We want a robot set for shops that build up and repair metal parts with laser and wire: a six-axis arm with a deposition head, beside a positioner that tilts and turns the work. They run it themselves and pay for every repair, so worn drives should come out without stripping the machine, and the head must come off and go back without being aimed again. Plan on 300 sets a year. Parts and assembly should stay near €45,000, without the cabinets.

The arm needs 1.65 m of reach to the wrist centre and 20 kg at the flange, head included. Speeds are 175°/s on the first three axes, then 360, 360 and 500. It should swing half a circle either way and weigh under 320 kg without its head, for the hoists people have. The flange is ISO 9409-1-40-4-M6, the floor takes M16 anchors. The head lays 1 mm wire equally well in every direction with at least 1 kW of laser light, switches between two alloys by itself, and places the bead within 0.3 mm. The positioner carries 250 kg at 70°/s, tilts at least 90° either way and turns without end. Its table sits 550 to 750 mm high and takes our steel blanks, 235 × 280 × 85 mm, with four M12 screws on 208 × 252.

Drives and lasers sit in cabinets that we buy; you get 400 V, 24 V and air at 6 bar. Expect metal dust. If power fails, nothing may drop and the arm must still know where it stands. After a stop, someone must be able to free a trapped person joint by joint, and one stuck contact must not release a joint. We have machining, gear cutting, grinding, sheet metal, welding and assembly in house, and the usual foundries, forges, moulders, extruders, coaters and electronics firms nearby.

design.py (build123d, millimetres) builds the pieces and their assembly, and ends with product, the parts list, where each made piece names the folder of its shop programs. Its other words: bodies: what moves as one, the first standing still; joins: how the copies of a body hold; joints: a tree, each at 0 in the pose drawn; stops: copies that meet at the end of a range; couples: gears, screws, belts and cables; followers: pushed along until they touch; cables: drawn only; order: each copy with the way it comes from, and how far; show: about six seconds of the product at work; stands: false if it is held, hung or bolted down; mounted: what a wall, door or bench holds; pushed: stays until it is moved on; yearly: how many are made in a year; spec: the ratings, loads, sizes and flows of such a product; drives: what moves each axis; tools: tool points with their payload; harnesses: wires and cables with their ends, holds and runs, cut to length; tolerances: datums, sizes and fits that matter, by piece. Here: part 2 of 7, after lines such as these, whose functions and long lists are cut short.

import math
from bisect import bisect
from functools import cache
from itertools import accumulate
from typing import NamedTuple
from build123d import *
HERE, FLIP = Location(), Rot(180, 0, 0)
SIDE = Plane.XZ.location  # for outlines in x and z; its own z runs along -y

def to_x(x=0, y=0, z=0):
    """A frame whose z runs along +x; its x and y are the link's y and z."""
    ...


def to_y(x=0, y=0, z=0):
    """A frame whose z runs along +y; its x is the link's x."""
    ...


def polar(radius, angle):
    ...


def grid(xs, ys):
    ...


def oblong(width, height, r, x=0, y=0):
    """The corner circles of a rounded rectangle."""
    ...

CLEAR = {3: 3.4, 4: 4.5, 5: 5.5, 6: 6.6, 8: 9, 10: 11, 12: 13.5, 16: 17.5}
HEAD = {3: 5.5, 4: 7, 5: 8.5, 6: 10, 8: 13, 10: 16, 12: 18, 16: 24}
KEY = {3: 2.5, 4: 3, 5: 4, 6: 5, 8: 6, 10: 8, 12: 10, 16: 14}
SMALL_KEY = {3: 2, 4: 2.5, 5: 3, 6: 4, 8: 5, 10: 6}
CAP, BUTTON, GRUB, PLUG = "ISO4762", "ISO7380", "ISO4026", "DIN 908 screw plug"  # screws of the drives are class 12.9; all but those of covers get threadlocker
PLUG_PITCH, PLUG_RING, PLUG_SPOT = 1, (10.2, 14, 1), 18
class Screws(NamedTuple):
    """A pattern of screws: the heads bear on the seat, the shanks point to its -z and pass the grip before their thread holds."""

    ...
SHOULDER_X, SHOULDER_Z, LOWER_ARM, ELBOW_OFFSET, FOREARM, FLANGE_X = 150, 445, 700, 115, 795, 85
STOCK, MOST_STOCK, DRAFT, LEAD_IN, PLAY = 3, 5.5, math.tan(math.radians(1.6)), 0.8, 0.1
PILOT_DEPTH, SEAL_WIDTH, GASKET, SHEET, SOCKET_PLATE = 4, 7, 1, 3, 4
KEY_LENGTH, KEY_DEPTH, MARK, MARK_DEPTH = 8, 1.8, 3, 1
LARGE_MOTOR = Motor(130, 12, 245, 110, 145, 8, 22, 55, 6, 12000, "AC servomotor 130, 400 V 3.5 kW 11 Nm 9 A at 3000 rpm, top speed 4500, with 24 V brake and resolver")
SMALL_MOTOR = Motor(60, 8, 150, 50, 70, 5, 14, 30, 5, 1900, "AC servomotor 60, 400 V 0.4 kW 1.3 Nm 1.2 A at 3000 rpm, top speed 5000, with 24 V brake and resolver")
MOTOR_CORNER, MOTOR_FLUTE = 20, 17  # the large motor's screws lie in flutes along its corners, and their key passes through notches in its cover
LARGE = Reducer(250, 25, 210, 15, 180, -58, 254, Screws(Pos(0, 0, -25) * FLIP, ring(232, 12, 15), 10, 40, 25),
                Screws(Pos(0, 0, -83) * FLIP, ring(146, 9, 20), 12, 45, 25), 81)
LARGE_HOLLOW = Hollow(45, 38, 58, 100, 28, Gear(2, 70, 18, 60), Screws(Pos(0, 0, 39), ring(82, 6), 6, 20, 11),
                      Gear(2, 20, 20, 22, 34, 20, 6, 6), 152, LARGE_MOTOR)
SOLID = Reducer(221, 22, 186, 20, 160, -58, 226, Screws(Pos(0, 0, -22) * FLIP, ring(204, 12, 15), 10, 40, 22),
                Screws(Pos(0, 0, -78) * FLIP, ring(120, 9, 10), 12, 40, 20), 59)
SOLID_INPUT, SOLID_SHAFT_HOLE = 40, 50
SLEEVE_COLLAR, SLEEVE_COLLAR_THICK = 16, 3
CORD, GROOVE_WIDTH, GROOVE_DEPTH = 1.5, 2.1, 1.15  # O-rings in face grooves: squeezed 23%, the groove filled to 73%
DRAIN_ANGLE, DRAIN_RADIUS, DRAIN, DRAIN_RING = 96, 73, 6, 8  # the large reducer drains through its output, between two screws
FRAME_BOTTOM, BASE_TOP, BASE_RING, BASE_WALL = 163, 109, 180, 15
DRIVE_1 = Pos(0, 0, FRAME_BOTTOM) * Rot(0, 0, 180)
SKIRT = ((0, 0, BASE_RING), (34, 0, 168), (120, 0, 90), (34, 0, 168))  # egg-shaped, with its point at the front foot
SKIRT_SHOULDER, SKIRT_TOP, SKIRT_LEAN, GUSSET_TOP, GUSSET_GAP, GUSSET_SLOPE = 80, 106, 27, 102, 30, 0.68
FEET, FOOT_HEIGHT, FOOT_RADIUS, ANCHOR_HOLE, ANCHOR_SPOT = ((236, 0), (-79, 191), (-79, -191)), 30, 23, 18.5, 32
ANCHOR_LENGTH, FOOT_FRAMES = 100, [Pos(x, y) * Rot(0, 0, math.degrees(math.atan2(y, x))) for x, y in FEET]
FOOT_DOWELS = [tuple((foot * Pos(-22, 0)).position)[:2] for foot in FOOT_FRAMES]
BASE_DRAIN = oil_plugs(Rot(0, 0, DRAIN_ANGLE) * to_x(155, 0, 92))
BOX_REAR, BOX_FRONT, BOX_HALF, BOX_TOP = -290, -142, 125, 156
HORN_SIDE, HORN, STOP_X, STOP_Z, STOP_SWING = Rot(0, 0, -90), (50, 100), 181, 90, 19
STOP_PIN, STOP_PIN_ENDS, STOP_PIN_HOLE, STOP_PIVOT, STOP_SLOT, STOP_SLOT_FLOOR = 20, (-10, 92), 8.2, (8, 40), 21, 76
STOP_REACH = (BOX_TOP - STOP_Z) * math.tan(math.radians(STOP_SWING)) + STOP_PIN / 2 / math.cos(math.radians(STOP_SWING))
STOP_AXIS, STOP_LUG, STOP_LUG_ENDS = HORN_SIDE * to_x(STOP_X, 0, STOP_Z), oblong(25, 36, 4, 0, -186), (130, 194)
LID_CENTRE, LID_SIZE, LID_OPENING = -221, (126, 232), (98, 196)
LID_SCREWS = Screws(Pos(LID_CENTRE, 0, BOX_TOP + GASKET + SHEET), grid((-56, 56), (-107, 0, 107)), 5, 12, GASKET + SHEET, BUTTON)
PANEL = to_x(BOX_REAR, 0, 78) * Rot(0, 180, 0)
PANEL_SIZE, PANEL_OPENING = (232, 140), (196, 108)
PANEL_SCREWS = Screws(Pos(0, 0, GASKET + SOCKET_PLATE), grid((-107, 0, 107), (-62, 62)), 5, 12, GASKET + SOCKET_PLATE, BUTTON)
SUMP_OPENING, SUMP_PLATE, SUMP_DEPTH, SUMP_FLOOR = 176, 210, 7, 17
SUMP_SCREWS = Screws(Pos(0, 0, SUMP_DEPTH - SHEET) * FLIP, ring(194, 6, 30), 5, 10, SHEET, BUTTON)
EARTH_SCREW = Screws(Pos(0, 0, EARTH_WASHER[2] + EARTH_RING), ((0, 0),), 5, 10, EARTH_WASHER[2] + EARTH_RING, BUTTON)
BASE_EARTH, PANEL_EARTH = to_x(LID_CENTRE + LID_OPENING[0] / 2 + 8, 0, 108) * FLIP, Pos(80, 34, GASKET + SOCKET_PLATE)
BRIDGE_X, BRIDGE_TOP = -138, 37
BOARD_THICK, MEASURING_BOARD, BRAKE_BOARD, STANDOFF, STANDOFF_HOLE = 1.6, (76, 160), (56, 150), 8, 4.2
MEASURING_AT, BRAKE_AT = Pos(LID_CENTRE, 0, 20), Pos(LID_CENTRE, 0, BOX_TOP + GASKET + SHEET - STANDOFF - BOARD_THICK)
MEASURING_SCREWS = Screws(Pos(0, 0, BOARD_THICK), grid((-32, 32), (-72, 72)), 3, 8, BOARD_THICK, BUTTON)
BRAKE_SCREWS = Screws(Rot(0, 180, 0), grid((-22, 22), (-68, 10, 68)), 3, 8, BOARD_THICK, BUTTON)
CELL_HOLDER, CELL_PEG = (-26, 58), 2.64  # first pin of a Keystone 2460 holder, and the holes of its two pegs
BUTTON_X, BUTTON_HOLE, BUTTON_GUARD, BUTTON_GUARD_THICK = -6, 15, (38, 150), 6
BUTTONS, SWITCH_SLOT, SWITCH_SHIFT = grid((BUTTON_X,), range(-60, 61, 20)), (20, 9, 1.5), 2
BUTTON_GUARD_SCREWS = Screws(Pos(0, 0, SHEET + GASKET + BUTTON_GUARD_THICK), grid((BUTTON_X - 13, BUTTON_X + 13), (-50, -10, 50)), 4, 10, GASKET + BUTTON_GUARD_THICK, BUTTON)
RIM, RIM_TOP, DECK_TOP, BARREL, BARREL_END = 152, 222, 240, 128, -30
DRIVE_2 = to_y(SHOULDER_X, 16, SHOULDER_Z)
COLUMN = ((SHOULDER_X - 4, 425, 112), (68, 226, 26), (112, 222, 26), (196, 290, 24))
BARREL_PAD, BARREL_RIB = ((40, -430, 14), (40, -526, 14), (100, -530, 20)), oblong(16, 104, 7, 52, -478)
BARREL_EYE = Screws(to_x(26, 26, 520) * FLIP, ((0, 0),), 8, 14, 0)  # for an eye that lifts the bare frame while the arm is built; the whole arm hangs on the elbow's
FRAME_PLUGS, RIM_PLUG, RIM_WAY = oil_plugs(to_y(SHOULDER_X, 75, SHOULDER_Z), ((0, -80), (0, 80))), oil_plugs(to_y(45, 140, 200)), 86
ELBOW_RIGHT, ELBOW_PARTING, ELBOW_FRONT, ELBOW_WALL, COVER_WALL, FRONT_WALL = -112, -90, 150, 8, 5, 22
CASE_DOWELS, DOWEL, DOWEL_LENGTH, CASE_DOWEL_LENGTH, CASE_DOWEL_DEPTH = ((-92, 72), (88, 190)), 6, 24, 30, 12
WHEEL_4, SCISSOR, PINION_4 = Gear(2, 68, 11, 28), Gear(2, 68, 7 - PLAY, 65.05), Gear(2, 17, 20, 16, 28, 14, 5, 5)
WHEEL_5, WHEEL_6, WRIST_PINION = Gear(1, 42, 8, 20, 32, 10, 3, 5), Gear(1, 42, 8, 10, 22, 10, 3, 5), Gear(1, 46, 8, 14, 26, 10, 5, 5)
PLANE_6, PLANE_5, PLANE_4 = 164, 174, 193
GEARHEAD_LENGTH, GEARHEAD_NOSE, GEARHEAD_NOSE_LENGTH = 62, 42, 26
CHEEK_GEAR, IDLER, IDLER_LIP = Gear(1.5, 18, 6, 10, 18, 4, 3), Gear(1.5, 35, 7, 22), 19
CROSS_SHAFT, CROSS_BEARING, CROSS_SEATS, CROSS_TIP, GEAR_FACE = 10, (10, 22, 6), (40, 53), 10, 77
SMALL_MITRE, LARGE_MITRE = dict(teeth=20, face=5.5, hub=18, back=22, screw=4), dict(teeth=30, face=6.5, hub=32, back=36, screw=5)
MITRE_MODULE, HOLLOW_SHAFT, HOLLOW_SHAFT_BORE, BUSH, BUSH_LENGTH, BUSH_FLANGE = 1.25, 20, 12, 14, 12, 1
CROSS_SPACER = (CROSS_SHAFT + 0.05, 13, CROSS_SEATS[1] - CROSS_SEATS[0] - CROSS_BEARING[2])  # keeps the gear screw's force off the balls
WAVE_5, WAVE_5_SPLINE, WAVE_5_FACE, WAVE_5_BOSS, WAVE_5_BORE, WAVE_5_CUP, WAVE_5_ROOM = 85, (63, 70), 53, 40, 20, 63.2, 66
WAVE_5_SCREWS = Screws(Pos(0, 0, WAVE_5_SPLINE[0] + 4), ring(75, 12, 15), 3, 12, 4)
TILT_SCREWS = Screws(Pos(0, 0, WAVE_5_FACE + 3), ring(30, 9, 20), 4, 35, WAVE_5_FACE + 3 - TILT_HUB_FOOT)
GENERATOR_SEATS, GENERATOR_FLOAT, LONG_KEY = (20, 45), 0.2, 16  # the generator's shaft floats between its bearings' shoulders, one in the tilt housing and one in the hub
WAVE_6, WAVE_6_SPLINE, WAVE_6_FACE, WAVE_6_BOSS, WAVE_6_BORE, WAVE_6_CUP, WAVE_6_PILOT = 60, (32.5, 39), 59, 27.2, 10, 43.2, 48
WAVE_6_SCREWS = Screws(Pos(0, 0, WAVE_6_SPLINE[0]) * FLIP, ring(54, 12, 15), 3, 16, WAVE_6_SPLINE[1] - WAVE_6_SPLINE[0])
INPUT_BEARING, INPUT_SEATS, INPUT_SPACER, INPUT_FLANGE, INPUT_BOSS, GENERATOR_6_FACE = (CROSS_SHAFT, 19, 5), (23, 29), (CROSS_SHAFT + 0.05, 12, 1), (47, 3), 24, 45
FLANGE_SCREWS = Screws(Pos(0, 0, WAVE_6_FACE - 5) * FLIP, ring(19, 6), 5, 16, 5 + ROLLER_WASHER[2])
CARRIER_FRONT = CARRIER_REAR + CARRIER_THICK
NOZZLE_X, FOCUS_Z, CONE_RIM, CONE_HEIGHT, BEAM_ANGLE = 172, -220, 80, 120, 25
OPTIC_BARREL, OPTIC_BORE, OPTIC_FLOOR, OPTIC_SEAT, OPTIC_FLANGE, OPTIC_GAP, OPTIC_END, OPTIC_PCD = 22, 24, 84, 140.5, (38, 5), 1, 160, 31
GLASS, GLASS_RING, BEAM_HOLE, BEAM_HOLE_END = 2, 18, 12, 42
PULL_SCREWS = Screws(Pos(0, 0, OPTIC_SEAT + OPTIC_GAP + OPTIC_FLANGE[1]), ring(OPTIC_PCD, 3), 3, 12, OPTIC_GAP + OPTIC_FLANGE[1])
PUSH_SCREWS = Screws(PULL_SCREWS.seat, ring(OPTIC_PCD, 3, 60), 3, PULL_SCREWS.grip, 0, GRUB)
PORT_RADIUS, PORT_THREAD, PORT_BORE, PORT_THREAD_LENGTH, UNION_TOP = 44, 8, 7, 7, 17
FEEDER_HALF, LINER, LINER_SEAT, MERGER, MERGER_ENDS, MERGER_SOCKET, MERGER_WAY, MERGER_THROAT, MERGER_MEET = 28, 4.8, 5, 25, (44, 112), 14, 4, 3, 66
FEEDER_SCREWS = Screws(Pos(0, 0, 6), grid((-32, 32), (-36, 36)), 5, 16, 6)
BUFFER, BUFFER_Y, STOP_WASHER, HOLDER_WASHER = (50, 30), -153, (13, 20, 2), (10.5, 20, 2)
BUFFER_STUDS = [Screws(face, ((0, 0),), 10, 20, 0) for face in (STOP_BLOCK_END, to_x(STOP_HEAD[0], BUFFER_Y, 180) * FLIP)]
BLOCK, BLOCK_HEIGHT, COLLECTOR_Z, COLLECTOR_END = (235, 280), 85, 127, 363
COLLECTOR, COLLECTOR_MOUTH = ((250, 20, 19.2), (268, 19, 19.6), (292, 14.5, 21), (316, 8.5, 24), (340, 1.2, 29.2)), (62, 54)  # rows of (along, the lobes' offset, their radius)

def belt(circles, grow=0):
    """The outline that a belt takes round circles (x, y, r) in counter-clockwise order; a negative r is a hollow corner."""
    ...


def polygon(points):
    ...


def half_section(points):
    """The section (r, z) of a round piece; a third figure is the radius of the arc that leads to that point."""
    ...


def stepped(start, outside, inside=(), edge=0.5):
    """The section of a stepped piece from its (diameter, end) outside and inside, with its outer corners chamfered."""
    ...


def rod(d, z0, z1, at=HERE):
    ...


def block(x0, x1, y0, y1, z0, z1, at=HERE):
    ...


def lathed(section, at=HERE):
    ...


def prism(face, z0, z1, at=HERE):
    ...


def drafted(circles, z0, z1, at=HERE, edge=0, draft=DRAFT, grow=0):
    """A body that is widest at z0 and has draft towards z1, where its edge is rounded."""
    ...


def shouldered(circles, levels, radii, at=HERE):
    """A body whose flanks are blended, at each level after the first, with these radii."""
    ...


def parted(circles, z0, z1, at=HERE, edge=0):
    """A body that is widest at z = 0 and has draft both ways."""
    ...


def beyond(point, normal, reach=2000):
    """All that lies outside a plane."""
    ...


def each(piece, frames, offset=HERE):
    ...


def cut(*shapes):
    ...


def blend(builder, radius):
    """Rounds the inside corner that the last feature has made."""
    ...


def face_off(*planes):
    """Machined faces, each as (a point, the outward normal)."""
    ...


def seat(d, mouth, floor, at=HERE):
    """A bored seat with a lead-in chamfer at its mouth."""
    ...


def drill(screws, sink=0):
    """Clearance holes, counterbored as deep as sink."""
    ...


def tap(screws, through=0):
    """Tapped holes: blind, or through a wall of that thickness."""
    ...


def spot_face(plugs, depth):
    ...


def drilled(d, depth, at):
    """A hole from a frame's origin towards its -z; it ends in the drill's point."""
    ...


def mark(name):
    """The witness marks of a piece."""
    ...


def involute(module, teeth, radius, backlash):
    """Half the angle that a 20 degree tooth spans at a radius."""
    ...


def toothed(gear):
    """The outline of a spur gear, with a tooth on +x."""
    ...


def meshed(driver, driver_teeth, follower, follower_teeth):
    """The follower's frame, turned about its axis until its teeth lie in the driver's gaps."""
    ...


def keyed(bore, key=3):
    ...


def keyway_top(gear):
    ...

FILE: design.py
# ---- Lofted bodies ----
def section(x, y0, y1, z0, z1, n, mid, slope, side):
    """The outline across X at x: y0 to y1 wide at height mid, z0 to z1 high. n: 2 an ellipse, 3 full, 6 nearly square; (above, below) if they differ. Both halves lean in from mid by slope, the draft."""
    y, half, edges = (y0 + y1) / 2, (y1 - y0) / 2, []
    for high, power in zip((z1 - mid, z0 - mid), n if isinstance(n, tuple) else (n, n)):
        if abs(high) < 1e-6:
            edges.append(Edge.make_line((x, y1, mid), (x, y0, mid)))
            continue
        lean = min(slope * abs(high), 0.6 * half)
        turns = [k * math.pi / 400 for k in range(401)]
        rise = [abs(math.sin(t)) ** (2 / power) if 0 < k < 400 else 0 for k, t in enumerate(turns)]
        fine = [Vector(x, y + (half - lean * r) * math.copysign(abs(math.cos(t)) ** (2 / power), math.cos(t)), mid + high * r) for t, r in zip(turns, rise)]
        run = [0, *accumulate((b - a).length for a, b in zip(fine, fine[1:]))]
        spots = [(bisect(run, s := run[-1] * k / 12) - 1, s) for k in range(1, 12)]
        points = [fine[0], *(fine[i] + (fine[i + 1] - fine[i]) * ((s - run[i]) / (run[i + 1] - run[i])) for i, s in spots), fine[-1]]
        ways = [Vector(0, -lean, way * high).normalized() * (run[-1] / 12) for way in (1, -1)]
        edges.append(Edge.make_spline(points, ways, parameters=list(range(13)), scale=False))
    return Wire([edges[side < 0], Edge.make_line((x, y0, mid), (x, y1, mid))] if side else edges)


def rounded(s, depth, how):
    """Rows that close the end s over depth: a "dome", a barrel about "y" or "z" (which narrows at its tip, for draft), or "flat" with an edge of that radius."""
    x, y0, y1, z0, z1, n, mid = s
    y, out = (y0 + y1) / 2, []
    for f in (0.12, 0.2, 0.3, 0.4, 0.5, 0.6, 0.7, 0.8, 0.87, 0.93, 0.97, 0.99, 1):
        fy, fz = {"dome": (f, f), "y": (1, f), "z": (f, 1 - (1 - f) ** 4 * 1.3), "flat": (1, 1)}[how]
        edge = abs(depth) * (1 - f) * (how == "flat")
        out.append((x + depth * (1 - math.sqrt(1 - f * f)), y + (y0 - y) * fy + edge, y + (y1 - y) * fy - edge, mid + (z0 - mid) * fz + edge, mid + (z1 - mid) * fz - edge, n, mid))
    return out


def even(rows):
    """Rows at even steps, on curves that pass through the given ones and never overshoot them: a loft through uneven sections bulges."""
    flat = [(*r[:5], *(r[5] if isinstance(r[5], tuple) else (r[5], r[5])), r[6]) for r in rows]
    steps = [math.hypot(b[0] - a[0], max(abs(v - u) for u, v in zip(a[1:5], b[1:5]))) for a, b in zip(flat, flat[1:])]
    rates = [[(v - u) / h for u, v in zip(a, b)] for a, b, h in zip(flat, flat[1:], steps)]
    slopes = [rates[0], *([2 * p * q / (p + q) if p * q > 0 else 0 for p, q in zip(a, b)] for a, b in zip(rates, rates[1:])), rates[-1]]
    out, count = [], min(max(round(sum(steps) / 15), 20), 40)
    for i in range(count):
        s, k = i * sum(steps) / (count - 1), 0
        while k < len(steps) - 1 and s > steps[k]:
            s, k = s - steps[k], k + 1
        t, h = s / steps[k], steps[k]
        r = [(1 + 2 * t) * (1 - t) ** 2 * a + t * (1 - t) ** 2 * h * p + t * t * (3 - 2 * t) * b + t * t * (t - 1) * h * q for a, b, p, q in zip(flat[k], flat[k + 1], slopes[k], slopes[k + 1])]
        out.append((*r[:5], (r[5], r[6]), r[7]))
    return out


def laid(rows, wall, start, end, past):
    rows = [(*r[:5], r[5] if len(r) > 5 else 2.5, r[6] if len(r) > 6 else (r[3] + r[4]) / 2) for r in rows]
    if wall:
        slope = lambda k, i: (rows[min(k + 1, len(rows) - 1)][i] - rows[max(k - 1, 0)][i]) / (rows[min(k + 1, len(rows) - 1)][0] - rows[max(k - 1, 0)][0])
        rows = [(r[0], *(r[i] + wall * math.hypot(1, slope(k, i)) * (1 if i % 2 else -1) for i in range(1, 5)), *r[5:]) for k, r in enumerate(rows)]
    for way, how in ((1, start), (-1, end)):
        first, rest = (rows[0], rows[1:]) if way > 0 else (rows[-1], rows[-2::-1])
        first = (first[0] + way * (wall if how else -past * bool(wall)), *first[1:])
        rows = ((rounded(first, way * max(how[0] - wall, 1), how[1]) if how else [first]) + rest)[::way]
    return even(rows)


def body(rows, wall=0.0, start=None, end=None, side=0, past=1.0, draft=1.5, at=Plane.XY):
    """A smooth solid along X through rows (x, y0, y1, z0, z1, n, mid); n and mid may be left off; mid = z0 (a flat bottom) is for solid bodies with square or dome ends only.
    start, end: (depth, "dome", "y", "z" or "flat") closes that end inside the first or last x, round or with an edge radius, and the next row lies further in than depth; None cuts it square and leaves it open.
    With wall: the room inside, which runs past an open end. side: 1 or -1 gives only what lies above or below mid; a room then reaches 1 past it, so that a half shell is the one less the other. at: where X, Y and Z lie."""
    rows = [(*r[:6], r[6] - side * bool(wall)) for r in laid(rows, wall, start, end, past)]
    near = [(rows[max(k - 1, 0)], rows[min(k + 1, len(rows) - 1)]) for k in range(len(rows))]
    steep = [min(math.hypot(1, max(abs(b[1] - a[1]), abs(b[2] - a[2])) / (b[0] - a[0])), 4) for a, b in near]
    return Solid.make_loft([at * section(*r, math.tan(math.radians(draft)) * s, side) for r, s in zip(rows, steep)])


# ---- Standard parts ----
@cache
def make_screw(kind, d, length):
    shank = [(0, -length), (d / 2 - 0.4, -length), (d / 2, 0.4 - length), (d / 2, 0)]
    head = {CAP: [(HEAD[d] / 2, 0), (HEAD[d] / 2, 0.9 * d), (HEAD[d] / 2 - 0.1 * d, d)],
            BUTTON: [(0.95 * d, 0), (0.95 * d, 0.08 * d), (0.42 * d, 0.55 * d, 1.1 * d)], PLUG: [(0.7 * d, 0), (0.7 * d, 0.3 * d)]}.get(kind, [])
    top = head[-1][1] if head else 0
    with BuildPart() as screw:
        revolve(half_section([*shank, *head, (0, top)]), Axis.Z)
        with BuildSketch(Plane.XY.offset(top)):
            RegularPolygon({CAP: KEY, BUTTON: SMALL_KEY}.get(kind, {d: d / 2})[d] / 2, 6, major_radius=False)
        extrude(amount=-min(0.55 * d if kind == CAP else 0.35 * d, length / 2), mode=Mode.SUBTRACT)
    return screw.part


@cache
def make_ring(bore, outside, width):
    """A washer, a gasket ring or one ring of a bearing."""
    with BuildPart() as washer:
        revolve(half_section(stepped(0, [(outside, width)], [(bore, width)], 0.3 if width > 4 else 0)), Axis.Z)
    return washer.part


def make_inner_ring(bore, outside, width):
    return make_ring(bore, bore + 0.32 * (outside - bore), width)


def make_outer_ring(bore, outside, width):
    return make_ring(bore + 0.32 * (outside - bore) + PLAY, outside, width)


@cache
def make_lip_seal(shaft, outside, width=SEAL_WIDTH):
    """Its open side, at z = 0, faces the oil."""
    r, R, k = shaft / 2, outside / 2, width / SEAL_WIDTH
    with BuildPart() as seal:
        revolve(half_section([(R - 1.5 * k, 0), (R, 0), (R, width), (r + 0.8 * k, width), (r, 3 * k), (r, 2 * k), (r + 2 * k, 2 * k), (r + 2 * k, 5.5 * k), (R - 1.5 * k, 5.5 * k)]), Axis.Z)
    return seal.part


def groove(bore, z, into, at=HERE):
    """The face groove of an O-ring; into is the side of z on which the metal lies."""
    cut(rod(bore + 2 * GROOVE_WIDTH, z, z + into * GROOVE_DEPTH, at).cut(rod(bore, z - 2, z + 2, at)))


@cache
def make_o_ring(bore):
    with BuildPart() as o_ring:
        Torus((bore + CORD) / 2, CORD / 2)
    return o_ring.part


def pilot_ring(pilot):
    """The bore of the O-ring round a pilot."""
    return pilot + 2


def collar_ring(hollow):
    """The bore of the O-ring under a cable sleeve's collar."""
    return hollow.sleeve + 4


IN_GROOVE = Pos(0, 0, -GROOVE_DEPTH / 2)


@cache
def make_pin(d, length):
    with BuildPart() as pin:
        revolve(half_section(stepped(0, [(d, length)])), Axis.Z)
    return pin.part


def make_standoff():
    return make_ring(3, STANDOFF_HOLE, STANDOFF)


def make_nut(d=16, flats=24, height=14.8):
    with BuildPart() as nut:
        with BuildSketch():
            RegularPolygon(flats / 2, 6, major_radius=False)
            Circle(d / 2, mode=Mode.SUBTRACT)
        extrude(amount=height)
    return nut.part


def make_anchor(length):
    with BuildPart() as anchor:
        revolve(half_section(stepped(-length, [(16, 0)], edge=1)), Axis.Z)
    return anchor.part


def key_body(gear, z0, z1):
    """A parallel key on +x of a shaft."""
    middle, half = (z0 + z1) / 2, (z1 - z0 - gear.key) / 2
    return prism(belt(((0, middle - half, gear.key / 2), (0, middle + half, gear.key / 2))), gear.bore / 2 - KEY_DEPTH, keyway_top(gear) - 0.2, to_x())


def short_key(shaft, z, length=KEY_LENGTH):
    """A key of the wrist's shafts, with its middle at z."""
    return key_body(keyed(shaft), z - length / 2, z + length / 2)


def make_key(length=KEY_LENGTH):
    with BuildPart() as key:
        add(short_key(CROSS_SHAFT, 0, length))
    return key.part


def make_buffer():
    with BuildPart() as buffer:
        revolve(half_section(stepped(-BUFFER_STUDS[0].length, [(BUFFER_STUDS[0].d, 0), BUFFER], edge=1)), Axis.Z)
    return buffer.part


def make_bush():
    with BuildPart() as bush:
        revolve(half_section(stepped(0.05 - BUSH_FLANGE, [(18, 0), (BUSH, BUSH_LENGTH)], [(CROSS_SHAFT + 0.05, BUSH_LENGTH)], 0)), Axis.Z)
    return bush.part


def motor_outline(motor):
    """The large motor is square, with narrow corners; those of the others pass inside their screws' heads."""
    half = round(0.477 * motor.flange)
    flat = half - MOTOR_CORNER if motor is LARGE_MOTOR else (motor.pcd - HEAD[motor.screw] - 1) / math.sqrt(2) - half
    return polygon([(half, -flat), (half, flat), (flat, half), (-flat, half), (-half, flat), (-half, -flat), (-flat, -half), (flat, -half)])


def motor_sockets(motor):
    """The mouths of the 400 V socket and of the one for resolver and brake, on the side of the cover."""
    proud = 8 if motor is LARGE_MOTOR else 0
    return [to_x(round(0.477 * motor.flange) + proud, side * motor.flange / 7.5, motor.cap / 2 - motor.length) for side in (-1, 1)]


@cache
def make_motor_stator(motor):
    size, length = motor.flange, motor.length
    with BuildPart() as stator:
        extrude(belt(oblong(size, size, size / 9)), amount=-motor.plate)
        add(prism(motor_outline(motor), motor.cap - length, -motor.plate))
        add(rod(motor.pilot - 0.04, 0, PILOT_DEPTH - 1))
        flute, end = (MOTOR_FLUTE, motor.plate) if motor is LARGE_MOTOR else (1.6 * HEAD[motor.screw], 2.5 * motor.plate)
        cut(*(rod(flute, motor.cap - length, -end, Pos(*p)) for p in motor.screws.spots))
        cut(rod(motor.shaft + PLAY, -length, PILOT_DEPTH), rod(size / 2 + 1, -0.56 * length, -0.12 * length), rod(0.72 * size, -0.78 * length, -0.62 * length))
        drill(motor.screws)
        groove(pilot_ring(motor.pilot), 0, -1)
    return stator.part


@cache
def make_motor_rotor(motor):
    length = motor.length
    with BuildPart() as rotor:
        revolve(half_section(stepped(6 - length, [(motor.shaft, 0.1 - 0.56 * length), (motor.flange / 2, -0.1 - 0.12 * length), (motor.shaft, motor.shaft_length)])), Axis.Z)
        add(key_body(keyed(motor.shaft, motor.key), 8, motor.shaft_length - 2))
    return rotor.part


def make_motor_brake(motor):
    return make_ring(motor.shaft + 1, 0.72 * motor.flange, 0.14 * motor.length)


def make_motor_resolver(motor):
    return make_ring(motor.shaft + 1, 0.5 * motor.flange, 0.55 * motor.cap)


@cache
def make_motor_cover(motor):
    with BuildPart() as cover:
        add(prism(motor_outline(motor), -motor.length, motor.cap - motor.length))
        chamfer(cover.edges().group_by(Axis.Z)[-1], 0.6)
        fillet(cover.edges().group_by(Axis.Z)[0], motor.flange / 40)
        cut(rod(0.66 * motor.flange, 4 - motor.length, 0), *(rod(KEY[motor.screw] + 3, -motor.length, 0, Pos(*p)) for p in motor.screws.spots))
        for mouth, (width, length, depth) in zip(motor_sockets(motor), ((9.8, 9.8, 9), (7.2, 19.2, 6))):
            if motor is LARGE_MOTOR:
                add(rod(17, -9, 0, mouth))
            else:
                cut(block(-width / 2, width / 2, -length / 2, length / 2, -depth, 0, mouth))
    return cover.part


def brake_place(motor):
    return Pos(0, 0, -0.76 * motor.length)


def resolver_place(motor):
    return Pos(0, 0, 0.45 * motor.cap - motor.length)


# ---- Reducers ----
def race(reducer):
    """Where the main bearing joins case and output."""
    return -reducer.flange_thick, 0


DRAIN_WAY = Pos(*polar(DRAIN_RADIUS, DRAIN_ANGLE + 180))


@cache
def make_reducer_case(reducer):
    pilot, bore, (low, high) = reducer.pilot - 0.04, reducer.output + PLAY, race(reducer)
    with BuildPart() as case:
        revolve(half_section(stepped(reducer.output_face + 12, [(pilot, -reducer.flange_thick), (reducer.flange, 0), (pilot, reducer.pilot_length)],
                                     [(bore, low - 0.05), (bore + 8, high + 0.05), (bore, reducer.pilot_length)])), Axis.Z)
        drill(reducer.case_screws)
        groove(pilot_ring(reducer.pilot), 0, -1)
    return case.part


@cache
def make_reducer_output(reducer, hollow=None):
    d, floor, (low, high) = reducer.output - 0.04, reducer.output_face + 18, race(reducer)
    bore, hub = (hollow.sleeve + PLAY, hollow.sleeve + 18 + PLAY) if hollow else (0, SOLID_INPUT + PLAY)
    with BuildPart() as output:
        revolve(half_section(stepped(reducer.output_face, [(d, low), (d + 8, high), (d, reducer.pilot_length)],
                                     [(bore, floor - 0.05), (hub + 6, floor + 12.05), (hub, reducer.pilot_length)])), Axis.Z)
        tap(reducer.output_screws)
        if hollow:
            groove(collar_ring(hollow), reducer.output_face, 1)
        if reducer is LARGE:
            cut(rod(DRAIN, reducer.output_face, reducer.pilot_length, DRAIN_WAY))
            groove(DRAIN_RING, reducer.output_face, 1, DRAIN_WAY)
    return output.part


@cache
def make_hollow_input(reducer, hollow):
    top = hollow.wheel_seat + PILOT_DEPTH
    with BuildPart() as hub:
        revolve(half_section(stepped(reducer.output_face + 18, [(hollow.sleeve + 24, reducer.output_face + 30), (hollow.sleeve + 18, reducer.pilot_length + 2),
                                                                (hollow.hub, hollow.wheel_seat), (hollow.wheel.bore - 0.04, top)], [(hollow.sleeve + 3, top)])), Axis.Z)
        tap(hollow.wheel_screws, hollow.wheel_seat - reducer.pilot_length - 2)
    return hub.part


def keyed_bore(gear, z0, z1):
    cut(rod(gear.bore, z0, z1), block(0, keyway_top(gear), -gear.key / 2, gear.key / 2, z0, z1))


@cache
def make_solid_input(motor):
    top = SOLID.motor_seat - 7
    with BuildPart() as shaft:
        revolve(half_section(stepped(SOLID.output_face + 18, [(SOLID_INPUT + 6, SOLID.output_face + 30), (SOLID_INPUT, top)])), Axis.Z)
        keyed_bore(keyed(motor.shaft, motor.key), SOLID.motor_seat - motor.shaft_length - 1, top)
    return shaft.part


GEARHEAD_MOTOR = Pos(0, 0, -GEARHEAD_LENGTH) * Rot(0, 0, 45)


def make_gearhead_housing():
    size = SMALL_MOTOR.flange
    with BuildPart() as housing:
        extrude(belt(oblong(size, size, 7)), amount=-SMALL_MOTOR.plate)
        add([rod(size - 4, -GEARHEAD_LENGTH, 0), rod(GEARHEAD_NOSE - 0.04, 0, GEARHEAD_NOSE_LENGTH), prism(belt(oblong(size, size, 9)), 0, 12, GEARHEAD_MOTOR)])
        cut(rod(PINION_4.bore + PLAY, 0, GEARHEAD_NOSE_LENGTH), rod(36 + PLAY, -30.05, 0.05))
        cut(rod(26 + PLAY, -GEARHEAD_LENGTH, -22), rod(SMALL_MOTOR.pilot, 0, PILOT_DEPTH, GEARHEAD_MOTOR))
        drill(SMALL_MOTOR.screws)
        groove(pilot_ring(GEARHEAD_NOSE), 0, -1)
        tap(SMALL_MOTOR.screws.at(GEARHEAD_MOTOR), 12)
    return housing.part


def make_gearhead_output():
    end = PLANE_4 + PINION_4.width - 1 - ELBOW_FRONT
    with BuildPart() as output:
        revolve(half_section(stepped(-21.95, [(36, 0), (PINION_4.bore, end)])), Axis.Z)
        add(key_body(PINION_4, end - 28, end - 2))
    return output.part


def make_gearhead_input():
    with BuildPart() as sun:
        revolve(half_section(stepped(PILOT_DEPTH - GEARHEAD_LENGTH + 1, [(26, -30), (30, -22.1)])), Axis.Z)
        keyed_bore(WRIST_PINION, -GEARHEAD_LENGTH, SMALL_MOTOR.shaft_length + 1 - GEARHEAD_LENGTH)
    return sun.part


CUP_WALL = 0.6
GENERATOR_5_HUB = (GENERATOR_SEATS[1] + CROSS_BEARING[2] + CROSS_SPACER[2], GEAR_FACE - CHEEK_GEAR.length)
GENERATOR_6_HUB = (INPUT_SEATS[1] + INPUT_BEARING[2] + INPUT_SPACER[2], GENERATOR_6_FACE)


def make_wave_5_spline():
    rear, front = WAVE_5_SPLINE
    with BuildPart() as spline:
        revolve(half_section(stepped(rear, [(WAVE_5 - 0.04, front)], [(WAVE_5_CUP + PLAY, front)], 0.3)), Axis.Z)
        drill(WAVE_5_SCREWS, WAVE_5_SCREWS.d)
    return spline.part


def make_wave_5_flexspline():
    floor, mouth = TILT_SCREWS.seat.position.Z, WAVE_5_SPLINE[1]
    with BuildPart() as cup:
        revolve(half_section(stepped(WAVE_5_FACE, [(WAVE_5_BOSS, floor - CUP_WALL), (WAVE_5_CUP, mouth)], [(WAVE_5_BORE, floor), (WAVE_5_CUP - 2 * CUP_WALL, mouth)], 0)), Axis.Z)
        drill(TILT_SCREWS)
    return cup.part


def make_wave_5_generator():
    (rear, front), (start, end) = WAVE_5_SPLINE, GENERATOR_5_HUB
    with BuildPart() as generator:
        revolve(half_section(stepped(start, [(18, rear + 0.7), (WAVE_5_CUP - 2 * CUP_WALL - PLAY, front)], [(CROSS_SHAFT, end), (24, front)], 0.3)), Axis.Z)
        keyed_bore(keyed(CROSS_SHAFT), start, end)
    return generator.part


def make_wave_6_spline():
    rear, front = WAVE_6_SPLINE
    with BuildPart() as spline:
        revolve(half_section(stepped(rear, [(WAVE_6 - 0.04, front), (WAVE_6_PILOT - 0.04, front + 2)], [(WAVE_6_CUP + PLAY, front + 2)], 0.3)), Axis.Z)
        drill(WAVE_6_SCREWS)
    return spline.part


def make_wave_6_flexspline():
    floor, mouth = WAVE_6_FACE - 2.5, WAVE_6_SPLINE[0]
    with BuildPart() as cup:
        revolve(half_section(stepped(mouth, [(WAVE_6_CUP, floor)], [(WAVE_6_CUP - 2 * CUP_WALL, floor - CUP_WALL), (WAVE_6_BORE, floor)], 0)), Axis.Z)
        add(Pos(0, 0, FLANGE_SCREWS.seat.position.Z) * make_ring(WAVE_6_BORE, WAVE_6_BOSS, WAVE_6_FACE - FLANGE_SCREWS.seat.position.Z))
        drill(FLANGE_SCREWS)
    return cup.part


def make_wave_6_generator():
    (rear, front), (start, end) = WAVE_6_SPLINE, GENERATOR_6_HUB
    with BuildPart() as generator:
        revolve(half_section(stepped(rear, [(WAVE_6_CUP - 2 * CUP_WALL - PLAY, front), (18, end)], [(INPUT_BOSS + 2, start), (CROSS_SHAFT, end)], 0.3)), Axis.Z)
        keyed_bore(keyed(CROSS_SHAFT), start, end)
    return generator.part


def mitre_z(mitre):
    return mitre["back"] - mitre["screw"] + 1 - (mitre["screw"] > 4) * 2


def mitre_key(mitre):
    return mitre["back"] - 6


def mitre_screw(mitre, bore):
    length = 4 if mitre is SMALL_MITRE else 6
    return Screws(to_x(-bore / 2 - length, 0, mitre_z(mitre)) * FLIP, ((0, 0),), mitre["screw"], length, 0, GRUB)


def make_mitre_gear(mitre, bore):
    """A stock mitre gear with its apex at the origin, and a tooth and the keyway on +x."""
    heel = MITRE_MODULE * mitre["teeth"] / math.sqrt(2)
    toe, root = 1 - mitre["face"] / heel, -1.25 * MITRE_MODULE
    on_cone = lambda height, scale=1: ((heel + height) * scale / math.sqrt(2), (heel - height) * scale / math.sqrt(2))
    flank = [(on_cone(h), (heel + h) * math.sin(math.radians(involute(MITRE_MODULE, 2 * heel / MITRE_MODULE, heel + h, 0.15))))
             for h in (f * MITRE_MODULE for f in (-1.45, -0.5, 0.3, 1))]
    outline = [Vector(r, side * half, z) for side in (1, -1) for (r, z), half in flank[::side]]
    tooth = Solid.make_loft([Wire.make_polygon([p * scale for p in outline]) for scale in (0.99, toe + 0.01)], ruled=True)
    dish = on_cone(root - (6 if mitre is LARGE_MITRE else 0.5), toe)
    rear = (mitre["hub"] / 2, heel * math.sqrt(2) - mitre["hub"] / 2)
    with BuildPart() as gear:
        revolve(half_section([(bore / 2, dish[1]), dish, on_cone(root, toe), on_cone(root), rear, (mitre["hub"] / 2, mitre["back"]), (bore / 2, mitre["back"])]), Axis.Z)
        add([Rot(0, 0, k * 360 / mitre["teeth"]) * tooth for k in range(mitre["teeth"])])
        cut(rod(mitre["screw"], 0, mitre["hub"], to_x(0, 0, mitre_z(mitre)) * FLIP))
        keyed_bore(keyed(bore), 0, mitre["back"])
    return gear.part


# ---- Sockets, and the bought parts of the head ----
POWER_SOCKET, SIGNAL_SOCKET = Pos(-38, -18, GASKET + SOCKET_PLATE), Pos(55, -18, GASKET + SOCKET_PLATE)
POWER_SCREWS, POWER_HOLE = Screws(Pos(0, 0, 5), grid((-51.5, 51.5), (-16, 16)), 4, 10, 5), (86, 35)  # a bulkhead housing of size 16B
SIGNAL_SCREWS, SIGNAL_HOLE = Screws(Pos(0, 0, 3), grid((-12, 12), (-12, 12)), 3, 6, 3), 22
EARTH_BAR, EARTH_BAR_AT = (104, 10, 8), POWER_SOCKET * Pos(0, 34, -SOCKET_PLATE) * FLIP  # behind the plate, beside the power socket
EARTH_BAR_SCREWS = Screws(Pos(0, 0, EARTH_BAR[2]), grid((-46, 46), (0,)), 4, 12, EARTH_BAR[2])


def make_power_socket():
    with BuildPart() as socket:
        extrude(belt(oblong(113, 43, 5)), amount=5)
        add([prism(belt(oblong(93, 43, 4)), 5, 28), block(-40, 40, -17, 17, -14, 0)])
        drill(POWER_SCREWS)
    return socket.part


def make_earth_bar():
    with BuildPart() as bar:
        Box(*EARTH_BAR, align=(Align.CENTER, Align.CENTER, Align.MIN))
        drill(EARTH_BAR_SCREWS)
    return bar.part


def make_signal_socket():
    with BuildPart() as socket:
        extrude(belt(oblong(32, 32, 4)), amount=3)
        add([rod(23, 3, 20), rod(SIGNAL_HOLE - 2, -12, 0)])
        drill(SIGNAL_SCREWS)
    return socket.part


def make_optic():
    """Collimates a fibre's light and focuses it on the wire. A short pilot centres it, and its nose presses an O-ring on the cover glass."""
    nose, flange = OPTIC_FLOOR + GLASS + GROOVE_DEPTH, OPTIC_SEAT + OPTIC_GAP
    with BuildPart() as optic:
        revolve(half_section(stepped(nose, [(OPTIC_BARREL, OPTIC_SEAT - 3), (OPTIC_BORE - 0.04, flange), (OPTIC_FLANGE[0], flange + OPTIC_FLANGE[1]), (10, OPTIC_END)],
                                     [(14, nose + 4), (0, OPTIC_END)], 0.3)), Axis.Z)
        drill(PULL_SCREWS)
        tap(PUSH_SCREWS, OPTIC_FLANGE[1])
    return optic.part


def make_cover_glass():
    with BuildPart() as glass:
        Cylinder((OPTIC_BORE - PLAY) / 2, GLASS, align=(Align.CENTER, Align.CENTER, Align.MIN))
    return glass.part


@cache
def make_liner(length):
    """Its upper end is coned, to catch the wire."""
    bore, outside = 0.75, LINER / 2
    with BuildPart() as liner:
        revolve(half_section([(bore, 0), (outside, 0), (outside, length), (outside - 0.3, length), (bore, length - 4)]), Axis.Z)
    return liner.part


def make_head_union():
    with BuildPart() as union:
        revolve(half_section(stepped(-PORT_THREAD_LENGTH, [(PORT_THREAD, 1.5), (12, UNION_TOP)], [(4, UNION_TOP)])), Axis.Z)
    return union.part


def make_contact_tip():
    with BuildPart() as tip:
        revolve(half_section([(0.6, -30), (1.6, -30), (4, -14), (4, 0), (3, 0), (3, 6), (0.6, 6)]), Axis.Z)
    return tip.part


FEED_ROLL, PRESSURE_ROLL = (Pos(0, 0, NOZZLE_X - CARRIER_FRONT + z) * to_x() for z in (-15, 11.6))
FEED_ENCODER, WIRE_SENSOR = (18, 8), (12, 9, 10)
WIRE_SENSORS = [Pos(0, side * (FEEDER_HALF - WIRE_SENSOR[1] / 2), NOZZLE_X - CARRIER_FRONT + 7) for side in (-1, 1)]


def make_feeder_body():
    reach = NOZZLE_X - CARRIER_FRONT
    with BuildPart() as feeder:
        extrude(belt(oblong(80, 88, 6)), amount=6)
        add([block(-24, -8, -FEEDER_HALF, FEEDER_HALF, 6, reach + 26), rod(32, 6, 52, Pos(-8, 0))])
        add([block(-8, 8, y0, y1, reach - 7, reach + 7) for y0, y1 in ((-FEEDER_HALF, -19), (19, FEEDER_HALF))])
        add(rod(22, -8, 4, PRESSURE_ROLL))
        # The encoder turns with the undriven roll, so it counts the wire that really passes: it sets the feed rate, and shows slip
        add(rod(FEED_ENCODER[0], 4, 4 + FEED_ENCODER[1], PRESSURE_ROLL))
        # The upper sensor sees the spool run out. The lower one stops a wire that is drawn back with its tip clear of the merger and still in the rolls
        with Locations(*WIRE_SENSORS):
            Box(*WIRE_SENSOR, align=(Align.CENTER, Align.CENTER, Align.MIN))
        cut(rod(8 + PLAY, -24, -8, FEED_ROLL), rod(14, -20, -15.9, FEED_ROLL), rod(2, -FEEDER_HALF, FEEDER_HALF, to_y(0, 0, reach)))
        cut(*(rod(LINER, side * (FEEDER_HALF - LINER_SEAT), side * FEEDER_HALF, to_y(0, 0, reach)) for side in (-1, 1)))  # push-in collets
        drill(FEEDER_SCREWS)
    return feeder.part


def make_feed_roll():
    with BuildPart() as roll:
        revolve(half_section(stepped(-19.95, [(13, -16), (8, -6), (29, 6)])), Axis.Z)
    return roll.part


def lobes(offset, r, hollow=3):
    """Four round lobes with hollow corners between them."""
    reach = offset + math.sqrt((r + hollow + 0.02) ** 2 - offset ** 2)
    return [circle for a in range(0, 360, 90) for circle in ((*polar(reach, a), -hollow), (*polar(offset * math.sqrt(2), a + 45), r))]

def make_manifold():
    """The work on the table: four runners that join in one collector."""
    runners = [[(-10, -92, 0), (0, -91, 45), (35, -86, 83), (90, -75, 104), (170, -48, 108), (250, -20, 107)],
               [(-6, -32, 0), (6, -32, 50), (44, -30, 90), (102, -22, 106), (175, 4, 106), (250, 20, 107)],
               [(-2, 28, 0), (12, 27, 56), (50, 22, 108), (110, 8, 146), (182, -14, 155), (250, -20, 147)],
               [(2, 88, 0), (18, 86, 58), (55, 78, 106), (115, 62, 140), (184, 38, 152), (250, 20, 147)]]
    with BuildPart() as manifold:
        add(Solid.make_loft([to_x(x, 0, COLLECTOR_Z) * belt(lobes(*size)).outer_wire() for x, *size in COLLECTOR]))
        add(rod(COLLECTOR_MOUTH[0], COLLECTOR[-1][0], COLLECTOR_END, to_x(0, 0, COLLECTOR_Z)))
        cut(rod(COLLECTOR_MOUTH[1], COLLECTOR[-1][0] + 2, COLLECTOR_END, to_x(0, 0, COLLECTOR_Z)))
        for points in runners:
            path = Edge.make_spline([Vector(p) for p in points], [Vector(0, 0, 1), Vector(1, 0, 0)], scale=False)
            add(Solid.sweep(Pos(*points[0]) * Face(Wire.make_circle(19)), Wire([path])))
    return manifold.part


# ---- What all drives share ----
def motor_place(reducer, hollow=None):
    return Pos(hollow.offset if hollow else 0, 0, reducer.motor_seat) * FLIP


def wheel_place(hollow):
    return Pos(0, 0, hollow.wheel_seat)


def pinion_place(hollow):
    return meshed(wheel_place(hollow), hollow.wheel.teeth, Pos(hollow.offset, 0, hollow.wheel_seat - 1), hollow.pinion.teeth)


def rotor_place(reducer, hollow):
    return pinion_place(hollow) * Pos(0, 0, reducer.motor_seat - hollow.wheel_seat + 1) * FLIP


def seal_place(hollow):
    return Pos(0, 0, chamber_top(hollow) + 2)


def chamber_top(hollow):
    return hollow.wheel_seat + hollow.wheel.width + 4


def pinion_pocket(hollow):
    return hollow.pinion.outside + 6, hollow.wheel_seat - 4


def cast_recess(reducer, mouth, hollow=None, at=HERE):
    """The drafted pocket from which a reducer's seat is machined."""
    steps = [(reducer.recess, -STOCK)] * (mouth < -10) + [(reducer.pilot, reducer.pilot_length + 1 - STOCK)]
    steps += [(hollow.chamber, chamber_top(hollow) - STOCK)] if hollow else []
    section, z = [(0, mouth)], mouth
    for d, end in steps:
        section += [(d / 2 - STOCK, z), (d / 2 - STOCK - 2 * DRAFT * (end - z), end)]
        z = end
    return lathed([*section, (0, z)], at)


def reducer_seat(reducer, motor, at, mouth=0, hollow=None):
    """Recess, pilot bore, gear chamber and motor face of a drive."""
    if mouth:
        cut(rod(reducer.recess, mouth, 0, at))
    seat(reducer.pilot, 0, reducer.pilot_length + 1, at)
    tap(reducer.case_screws.at(at))
    face = at * motor_place(reducer, hollow)
    seat(motor.pilot, 0, PILOT_DEPTH, face)
    tap(motor.screws.at(face))
    if hollow:
        cut(rod(hollow.chamber, 0, chamber_top(hollow), at), rod(hollow.sleeve + 3, 0, reducer.motor_seat + 8, at))
        cut(rod(*pinion_pocket(hollow), reducer.motor_seat, at * Pos(hollow.offset, 0)))
        seat(hollow.seal, chamber_top(hollow), chamber_top(hollow) + 2 + SEAL_WIDTH, at)
    else:
        cut(rod(SOLID_SHAFT_HOLE, 0, reducer.motor_seat, at))


def output_seat(reducer, at, screws, sink, hollow=None):
    """The pilot recess and bolt circle of a piece on a reducer's output."""
    seat(reducer.output, reducer.output_face + PILOT_DEPTH, reducer.output_face, at)
    drill(screws.at(at), sink)
    if hollow:
        cut(rod(hollow.sleeve + SLEEVE_COLLAR + 1, reducer.output_face - SLEEVE_COLLAR_THICK, reducer.output_face, at))
        cut(rod(hollow.sleeve_bore + 6, screws.seat.position.Z - sink, reducer.output_face, at))


def gear_section(gear):
    """The turned blank of a gear."""
    outside = [(gear.outside, gear.width)] + [(gear.hub, gear.length)] * bool(gear.hub)
    return stepped(0, outside, [(gear.bore, gear.length)], 0.3)


def spur(gear, section=None):
    """Body and teeth."""
    rim = gear.module * (gear.teeth - 2.6)
    revolve(half_section([(min(r, rim / 2) if z <= gear.width else r, z) for r, z in section or gear_section(gear)]), Axis.Z)
    extrude(Face(toothed(gear).outer_wire(), [Wire.make_circle(rim / 2 - 0.5)]), amount=gear.width, dir=(0, 0, 1))


@cache
def make_gear(gear):
    with BuildPart() as wheel:
        spur(gear)
        if gear.key:
            keyed_bore(gear, 0, gear.length)
        if gear.screw:
            cut(rod(gear.screw, 0, gear.hub, to_x(0, 0, gear.width + gear.hub_length / 2) * FLIP))
    return wheel.part


@cache
def make_centre_wheel(hollow):
    with BuildPart() as wheel:
        spur(hollow.wheel)
        drill(hollow.wheel_screws.at(wheel_place(hollow).inverse()), hollow.wheel.width)
    return wheel.part


def sleeve_section(reducer, hollow):
    top = reducer.motor_seat - 1
    return stepped(reducer.output_face - SLEEVE_COLLAR_THICK, [(hollow.sleeve + SLEEVE_COLLAR, reducer.output_face), (hollow.sleeve, top)], [(hollow.sleeve_bore, top)], LEAD_IN)


@cache
def make_sleeve(reducer, hollow):
    with BuildPart() as sleeve:
        revolve(half_section(sleeve_section(reducer, hollow)), Axis.Z)
    return sleeve.part


def plate(outline, thick, *patterns, windows=()):
    """A flat piece with the clearance holes of its screws."""
    extrude(outline, amount=thick, dir=(0, 0, 1))
    cut(*(rod(CLEAR[s.d], 0, thick, Pos(x, y)) for s in patterns for x, y in s.spots), *(prism(w, 0, thick) for w in windows))


def disc(d, x=0, y=0):
    return Pos(x, y) * Face(Wire.make_circle(d / 2))


# ---- Base ----
BASE_PARTING = -STOCK
BOX_OUTLINE = oblong(BOX_FRONT - BOX_REAR + MOST_STOCK, 2 * BOX_HALF + 6, 12, (BOX_FRONT + BOX_REAR - MOST_STOCK) / 2)
OUTPUT_1_SEAT = FRAME_BOTTOM + LARGE.output_screws.seat.position.Z
STOP_SLOT_OUTLINE, BASE_DRAIN_WAY = oblong(STOP_SLOT, 2 * STOP_REACH, STOP_PIN / 2, STOP_X), 84


def base_foot():
    """Two gussets rise from the foot to the skirt's shoulder, with the anchor between them."""
    with BuildPart() as foot:
        add(drafted(((0, 0, FOOT_RADIUS), (-72, 0, 38)), BASE_PARTING, GUSSET_TOP))
        cut(beyond((7, 0, FOOT_HEIGHT + STOCK), (1, 0, GUSSET_SLOPE)) & block(-150, 50, -50, 50, FOOT_HEIGHT + STOCK, BOX_TOP))
        cut(drafted(oblong(200, GUSSET_GAP + 4, 6, -30), GUSSET_TOP, FOOT_HEIGHT + STOCK, edge=3), block(7, 50, -50, 50, FOOT_HEIGHT + STOCK, BOX_TOP))
    return foot.part


@cache
def base_outside():
    top = BASE_TOP + STOCK
    with BuildPart() as base:
        add(shouldered(SKIRT, [(BASE_PARTING, 0), (SKIRT_SHOULDER, -2.5), (SKIRT_TOP, -SKIRT_LEAN)], (24, 16)))
        add(lathed([(0, SKIRT_TOP), (112, SKIRT_TOP), (108, top), (0, top)]))
        add(drafted(oblong(150, 2 * BOX_HALF + 2, 12, -140), BASE_PARTING, 100, edge=10))
        blend(base, 8)
        add(drafted(BOX_OUTLINE, BASE_PARTING, BOX_TOP + STOCK, edge=3))
        add(each(base_foot(), FOOT_FRAMES))
        add(drafted(oblong(*HORN, 14, STOP_X), BASE_PARTING, BOX_TOP + STOCK, HORN_SIDE, 2))
    return base.part


@cache
def base_room():
    ceiling = OUTPUT_1_SEAT - 2
    with BuildPart() as room:
        add(prism(belt(SKIRT, -BASE_WALL), SUMP_FLOOR, ceiling))
        fillet(room.edges().group_by(Axis.Z)[-1], 16)
        add(prism(belt(oblong(170, 2 * BOX_HALF - 24, 10, -190)), SUMP_FLOOR - 6, ceiling - 1))
        add(prism(belt(oblong(LID_OPENING[0] + 16, 2 * BOX_HALF - 22, 10, LID_CENTRE)), SUMP_FLOOR - 7, BOX_TOP - 14))
        add(prism(belt(oblong(*LID_OPENING, 12, LID_CENTRE)), 100, BOX_TOP + STOCK))
        add(prism(belt(oblong(*PANEL_OPENING, 12)), -30, 10, PANEL))
        add(rod(SUMP_OPENING, BASE_PARTING, SUMP_FLOOR))
        cut(block(BRIDGE_X - 20, BRIDGE_X + 20, -4, 4, 0, BRIDGE_TOP).cut(block(BRIDGE_X - 10, BRIDGE_X + 10, -4, 4, 0, BRIDGE_TOP - 8)))
        cut(*(rod(12, -20, STOCK - BOARD_THICK, MEASURING_AT * p) for p in MEASURING_SCREWS.places))
    return room.part


def make_base():
    with BuildPart() as base:
        add(base_outside())
        cut(base_room())
        face_off(((0, 0, 0), (0, 0, -1)), ((BOX_REAR, 0, 0), (-1, 0, 0)), ((0, 0, BOX_TOP), (0, 0, 1)))
        cut(rod(230, BASE_TOP, BASE_TOP + 10))
        output_seat(LARGE, DRIVE_1, LARGE.output_screws, 3, LARGE_HOLLOW)
        cut(rod(SUMP_PLATE + 2, 0, SUMP_DEPTH))
        for x, y in FEET:
            cut(rod(ANCHOR_HOLE, 0, FOOT_HEIGHT, Pos(x, y)), rod(ANCHOR_SPOT, FOOT_HEIGHT, BASE_TOP, Pos(x, y)))
        cut(*(rod(DOWEL, 0, FOOT_HEIGHT + STOCK, Pos(x, y)) for x, y in FOOT_DOWELS))
        tap(SUMP_SCREWS, SUMP_FLOOR - SUMP_DEPTH)
        cut(*(rod(14, -BOARD_THICK, STOCK, MEASURING_AT * p) for p in MEASURING_SCREWS.places))
        tap(MEASURING_SCREWS.at(MEASURING_AT))
        tap(LID_SCREWS)
        tap(PANEL_SCREWS.at(PANEL))
        tap(EARTH_SCREW.at(BASE_EARTH))
        cut(prism(belt(STOP_SLOT_OUTLINE), STOP_SLOT_FLOOR, BOX_TOP, HORN_SIDE), rod(STOP_PIVOT[0], -STOP_PIVOT[1] / 2 - 1, HORN[0] / 2, STOP_AXIS))
        spot_face(BASE_DRAIN, 22)
        tap(BASE_DRAIN)
        cut(drilled(BASE_DRAIN.d - PLUG_PITCH, BASE_DRAIN_WAY, BASE_DRAIN.seat), rod(DRAIN, BASE_DRAIN.seat.position.Z, BASE_TOP, DRIVE_1 * DRAIN_WAY * Pos(0, 0, -FRAME_BOTTOM)))
        mark("Base")
    return base.part


def make_stop_pin():
    with BuildPart() as pin:
        revolve(half_section(stepped(STOP_PIN_ENDS[0], [(STOP_PIN, STOP_PIN_ENDS[1])], edge=0)), Axis.Z)
        cut(rod(STOP_PIN_HOLE, -STOP_PIN, STOP_PIN, to_x()))
    return pin.part


def make_sump_plate():
    with BuildPart() as cover:
        plate(disc(SUMP_PLATE), SHEET, SUMP_SCREWS)
    return cover.part


def make_gasket(size, opening, screws):
    with BuildPart() as gasket:
        plate(belt(oblong(*size, 8)), GASKET, screws, windows=[belt(oblong(*opening, 12))])
    return gasket.part


def make_base_lid():
    with BuildPart() as lid:
        plate(belt(oblong(*LID_SIZE, 8)), SHEET, LID_SCREWS,
              windows=[*(belt(oblong(*SWITCH_SLOT, x - SWITCH_SHIFT, y)) for x, y in BUTTONS), *(disc(STANDOFF_HOLE, *p) for p in BRAKE_SCREWS.spots)])
        tap(BUTTON_GUARD_SCREWS, SHEET)
    return lid.part


BUTTON_GUARD_OUTLINE = oblong(*BUTTON_GUARD, 6, BUTTON_X)


def make_button_membrane():
    with BuildPart() as membrane:
        plate(belt(BUTTON_GUARD_OUTLINE), GASKET, BUTTON_GUARD_SCREWS)
    return membrane.part


def make_button_guard():
    with BuildPart() as guard:
        plate(belt(BUTTON_GUARD_OUTLINE), BUTTON_GUARD_THICK, BUTTON_GUARD_SCREWS, windows=[disc(BUTTON_HOLE, *p) for p in BUTTONS])
    return guard.part


def make_board(size, screws, pegs=()):
    with BuildPart() as board:
        plate(belt(oblong(*size, 3)), BOARD_THICK, windows=[*(disc(3.2, *p) for p in screws.spots), *(disc(CELL_PEG, *p) for p in pegs)])
    return board.part


def socket_holes(thick, power, signal, bar):
    cut(prism(belt(oblong(*POWER_HOLE, 2)), -thick, 0, power), rod(SIGNAL_HOLE, -thick, 0, signal))
    tap(POWER_SCREWS.at(power), thick)
    tap(SIGNAL_SCREWS.at(signal), thick)
    tap(EARTH_BAR_SCREWS.at(bar), thick)


def make_connector_plate():
    with BuildPart() as panel:
        plate(belt(oblong(*PANEL_SIZE, 8)), SOCKET_PLATE, PANEL_SCREWS)
        socket_holes(SOCKET_PLATE, *(Pos(0, 0, -GASKET) * s for s in (POWER_SOCKET, SIGNAL_SOCKET, EARTH_BAR_AT)))
        tap(EARTH_SCREW.at(Pos(0, 0, -GASKET) * PANEL_EARTH), SOCKET_PLATE)
    return panel.part


# ---- Turning frame ----
MOTOR_1_SEAT, MOTOR_2_SEAT, PAD_END, PAD_HALF = FRAME_BOTTOM + LARGE.motor_seat, DRIVE_2.position.Y + SOLID.motor_seat, -21, 68
GUARD_Y, GUARD_THICK, GUARD_REAR, GUARD_ENDS, GUARD_BEND = 66, 2, -22, (270, 396), 16
GUARD_SCREWS = Screws(to_y(0, GUARD_Y + GUARD_THICK, 0), ((58, -286), (82, -286)), 6, 12, GUARD_THICK, BUTTON)
STAY_Y, STAY_THICK, STAY_X, STAY_WIDTH, STAY_FLOOR, STAY_OUT, STAY_TOP = -30, 6, 76, 64, 250, -300, 340
STAY_SCREWS = Screws(to_y(STAY_X, STAY_Y - STAY_THICK, 0) * FLIP, grid((-18, 18), (290,)), 8, 20, STAY_THICK)
STAY_BOSS, STAY_BEND = oblong(STAY_WIDTH, 32, 10, STAY_X, 290), 9
SLEEVE_CAP, SLEEVE_CAP_HOLE = (LARGE_HOLLOW.sleeve + 3.08, 3), 22  # keeps dirt out of the base, and the harness off the sleeve's wall


def roofed(shape, z, up):
    """Gives a flat face at that height its draft each way from the parting y = 0."""
    return shape.cut(*(beyond((0, 0, z), (0, side * DRAFT, up)) for side in (-1, 1)))


@cache
def frame_outside():
    barrel, face = to_y(SHOULDER_X, 0, SHOULDER_Z), MOTOR_2_SEAT + STOCK
    with BuildPart() as frame:
        add(roofed(lathed([(0, 150), (RIM - 30, 150), (RIM, 184, 44), (RIM, RIM_TOP - 10), (RIM - 10, RIM_TOP + 2, 13), (70, DECK_TOP), (0, DECK_TOP)]), FRAME_BOTTOM - MOST_STOCK, -1))
        add(parted(oblong(208, 73, 10, -54, MOTOR_1_SEAT - 31.5), -PAD_HALF, PAD_HALF, SIDE, 6))
        add(parted(COLUMN, -56, 26, SIDE, 12))
        add(lathed([(0, BARREL_END), (BARREL - 5, BARREL_END), (BARREL - 0.8, BARREL_END + 5, 5), (BARREL, 0), (BARREL - 1.5, 50), (BARREL - 8, 58, 8), (117, 58), (116, 71),
                    (112, 75, 4), (107, 75), (104, 68), (96, 68), (93, face), (0, face)], barrel))
        add(drafted(oblong(46, 24, 10, 70, -286), 30, GUARD_Y + STOCK, to_y()))
        add(drafted(STAY_BOSS, 10, STOCK - STAY_Y, SIDE))
        add([drafted(BARREL_PAD, 0, 50, to_y(), 6), drafted(BARREL_RIB, 20, 74, to_y(), 4), drafted(STOP_LUG, *STOP_LUG_ENDS, to_y(), 1.5)])
    return frame.part


COLUMN_ROOM = ((26, 268, 10), (168, 268, 10), (194, 302, 10), (26, 330, 10))


FRAME_CLAMPS = [p for p in LARGE.case_screws.at(DRIVE_1).places if abs(p.position.X) < 40]  # four of the tapped holes go through
FRAME_CLAMP_END = LARGE.flange_thick + DECK_TOP - FRAME_BOTTOM - 6
FRAME_OIL_WAYS = ((FRAME_PLUGS, SOLID.motor_seat - SOLID.pilot_length + 1), (RIM_PLUG, RIM_WAY))


def frame_rooms():
    return [cast_recess(LARGE, -12, LARGE_HOLLOW, DRIVE_1), cast_recess(SOLID, BARREL_END - DRIVE_2.position.Y, at=DRIVE_2), parted(COLUMN_ROOM, -42, 8, SIDE, 6)]


def make_frame():
    with BuildPart() as frame:
        add(frame_outside())
        cut(*frame_rooms())
        cut(block(-200, 200, -200, 200, 100, FRAME_BOTTOM), block(-200, PAD_END, -100, 100, MOTOR_1_SEAT, MOTOR_1_SEAT + 20))
        cut(rod(200, SOLID.motor_seat, 100, DRIVE_2), block(40, 100, GUARD_Y, 100, 265, 305), prism(belt(STAY_BOSS, 1), -STAY_Y, 50, SIDE))
        reducer_seat(LARGE, LARGE_MOTOR, DRIVE_1, hollow=LARGE_HOLLOW)
        reducer_seat(SOLID, LARGE_MOTOR, DRIVE_2, BARREL_END - DRIVE_2.position.Y)
        for plugs, depth in FRAME_OIL_WAYS:
            tap(plugs)
            cut(*(rod(plugs.d - plugs.pitch, -depth, 0, p) for p in plugs.places))
        spot_face(RIM_PLUG, 20)
        cut(*(rod(8.5, -FRAME_CLAMP_END, 0, p) for p in FRAME_CLAMPS))
        tap(GUARD_SCREWS)
        tap(STAY_SCREWS)
        tap(BARREL_EYE)
        mark("Turning frame")
    return frame.part


def make_sleeve_cap():
    with BuildPart() as cap:
        plate(disc(SLEEVE_CAP[0]), SLEEVE_CAP[1], windows=[disc(SLEEVE_CAP_HOLE)])
    return cap.part
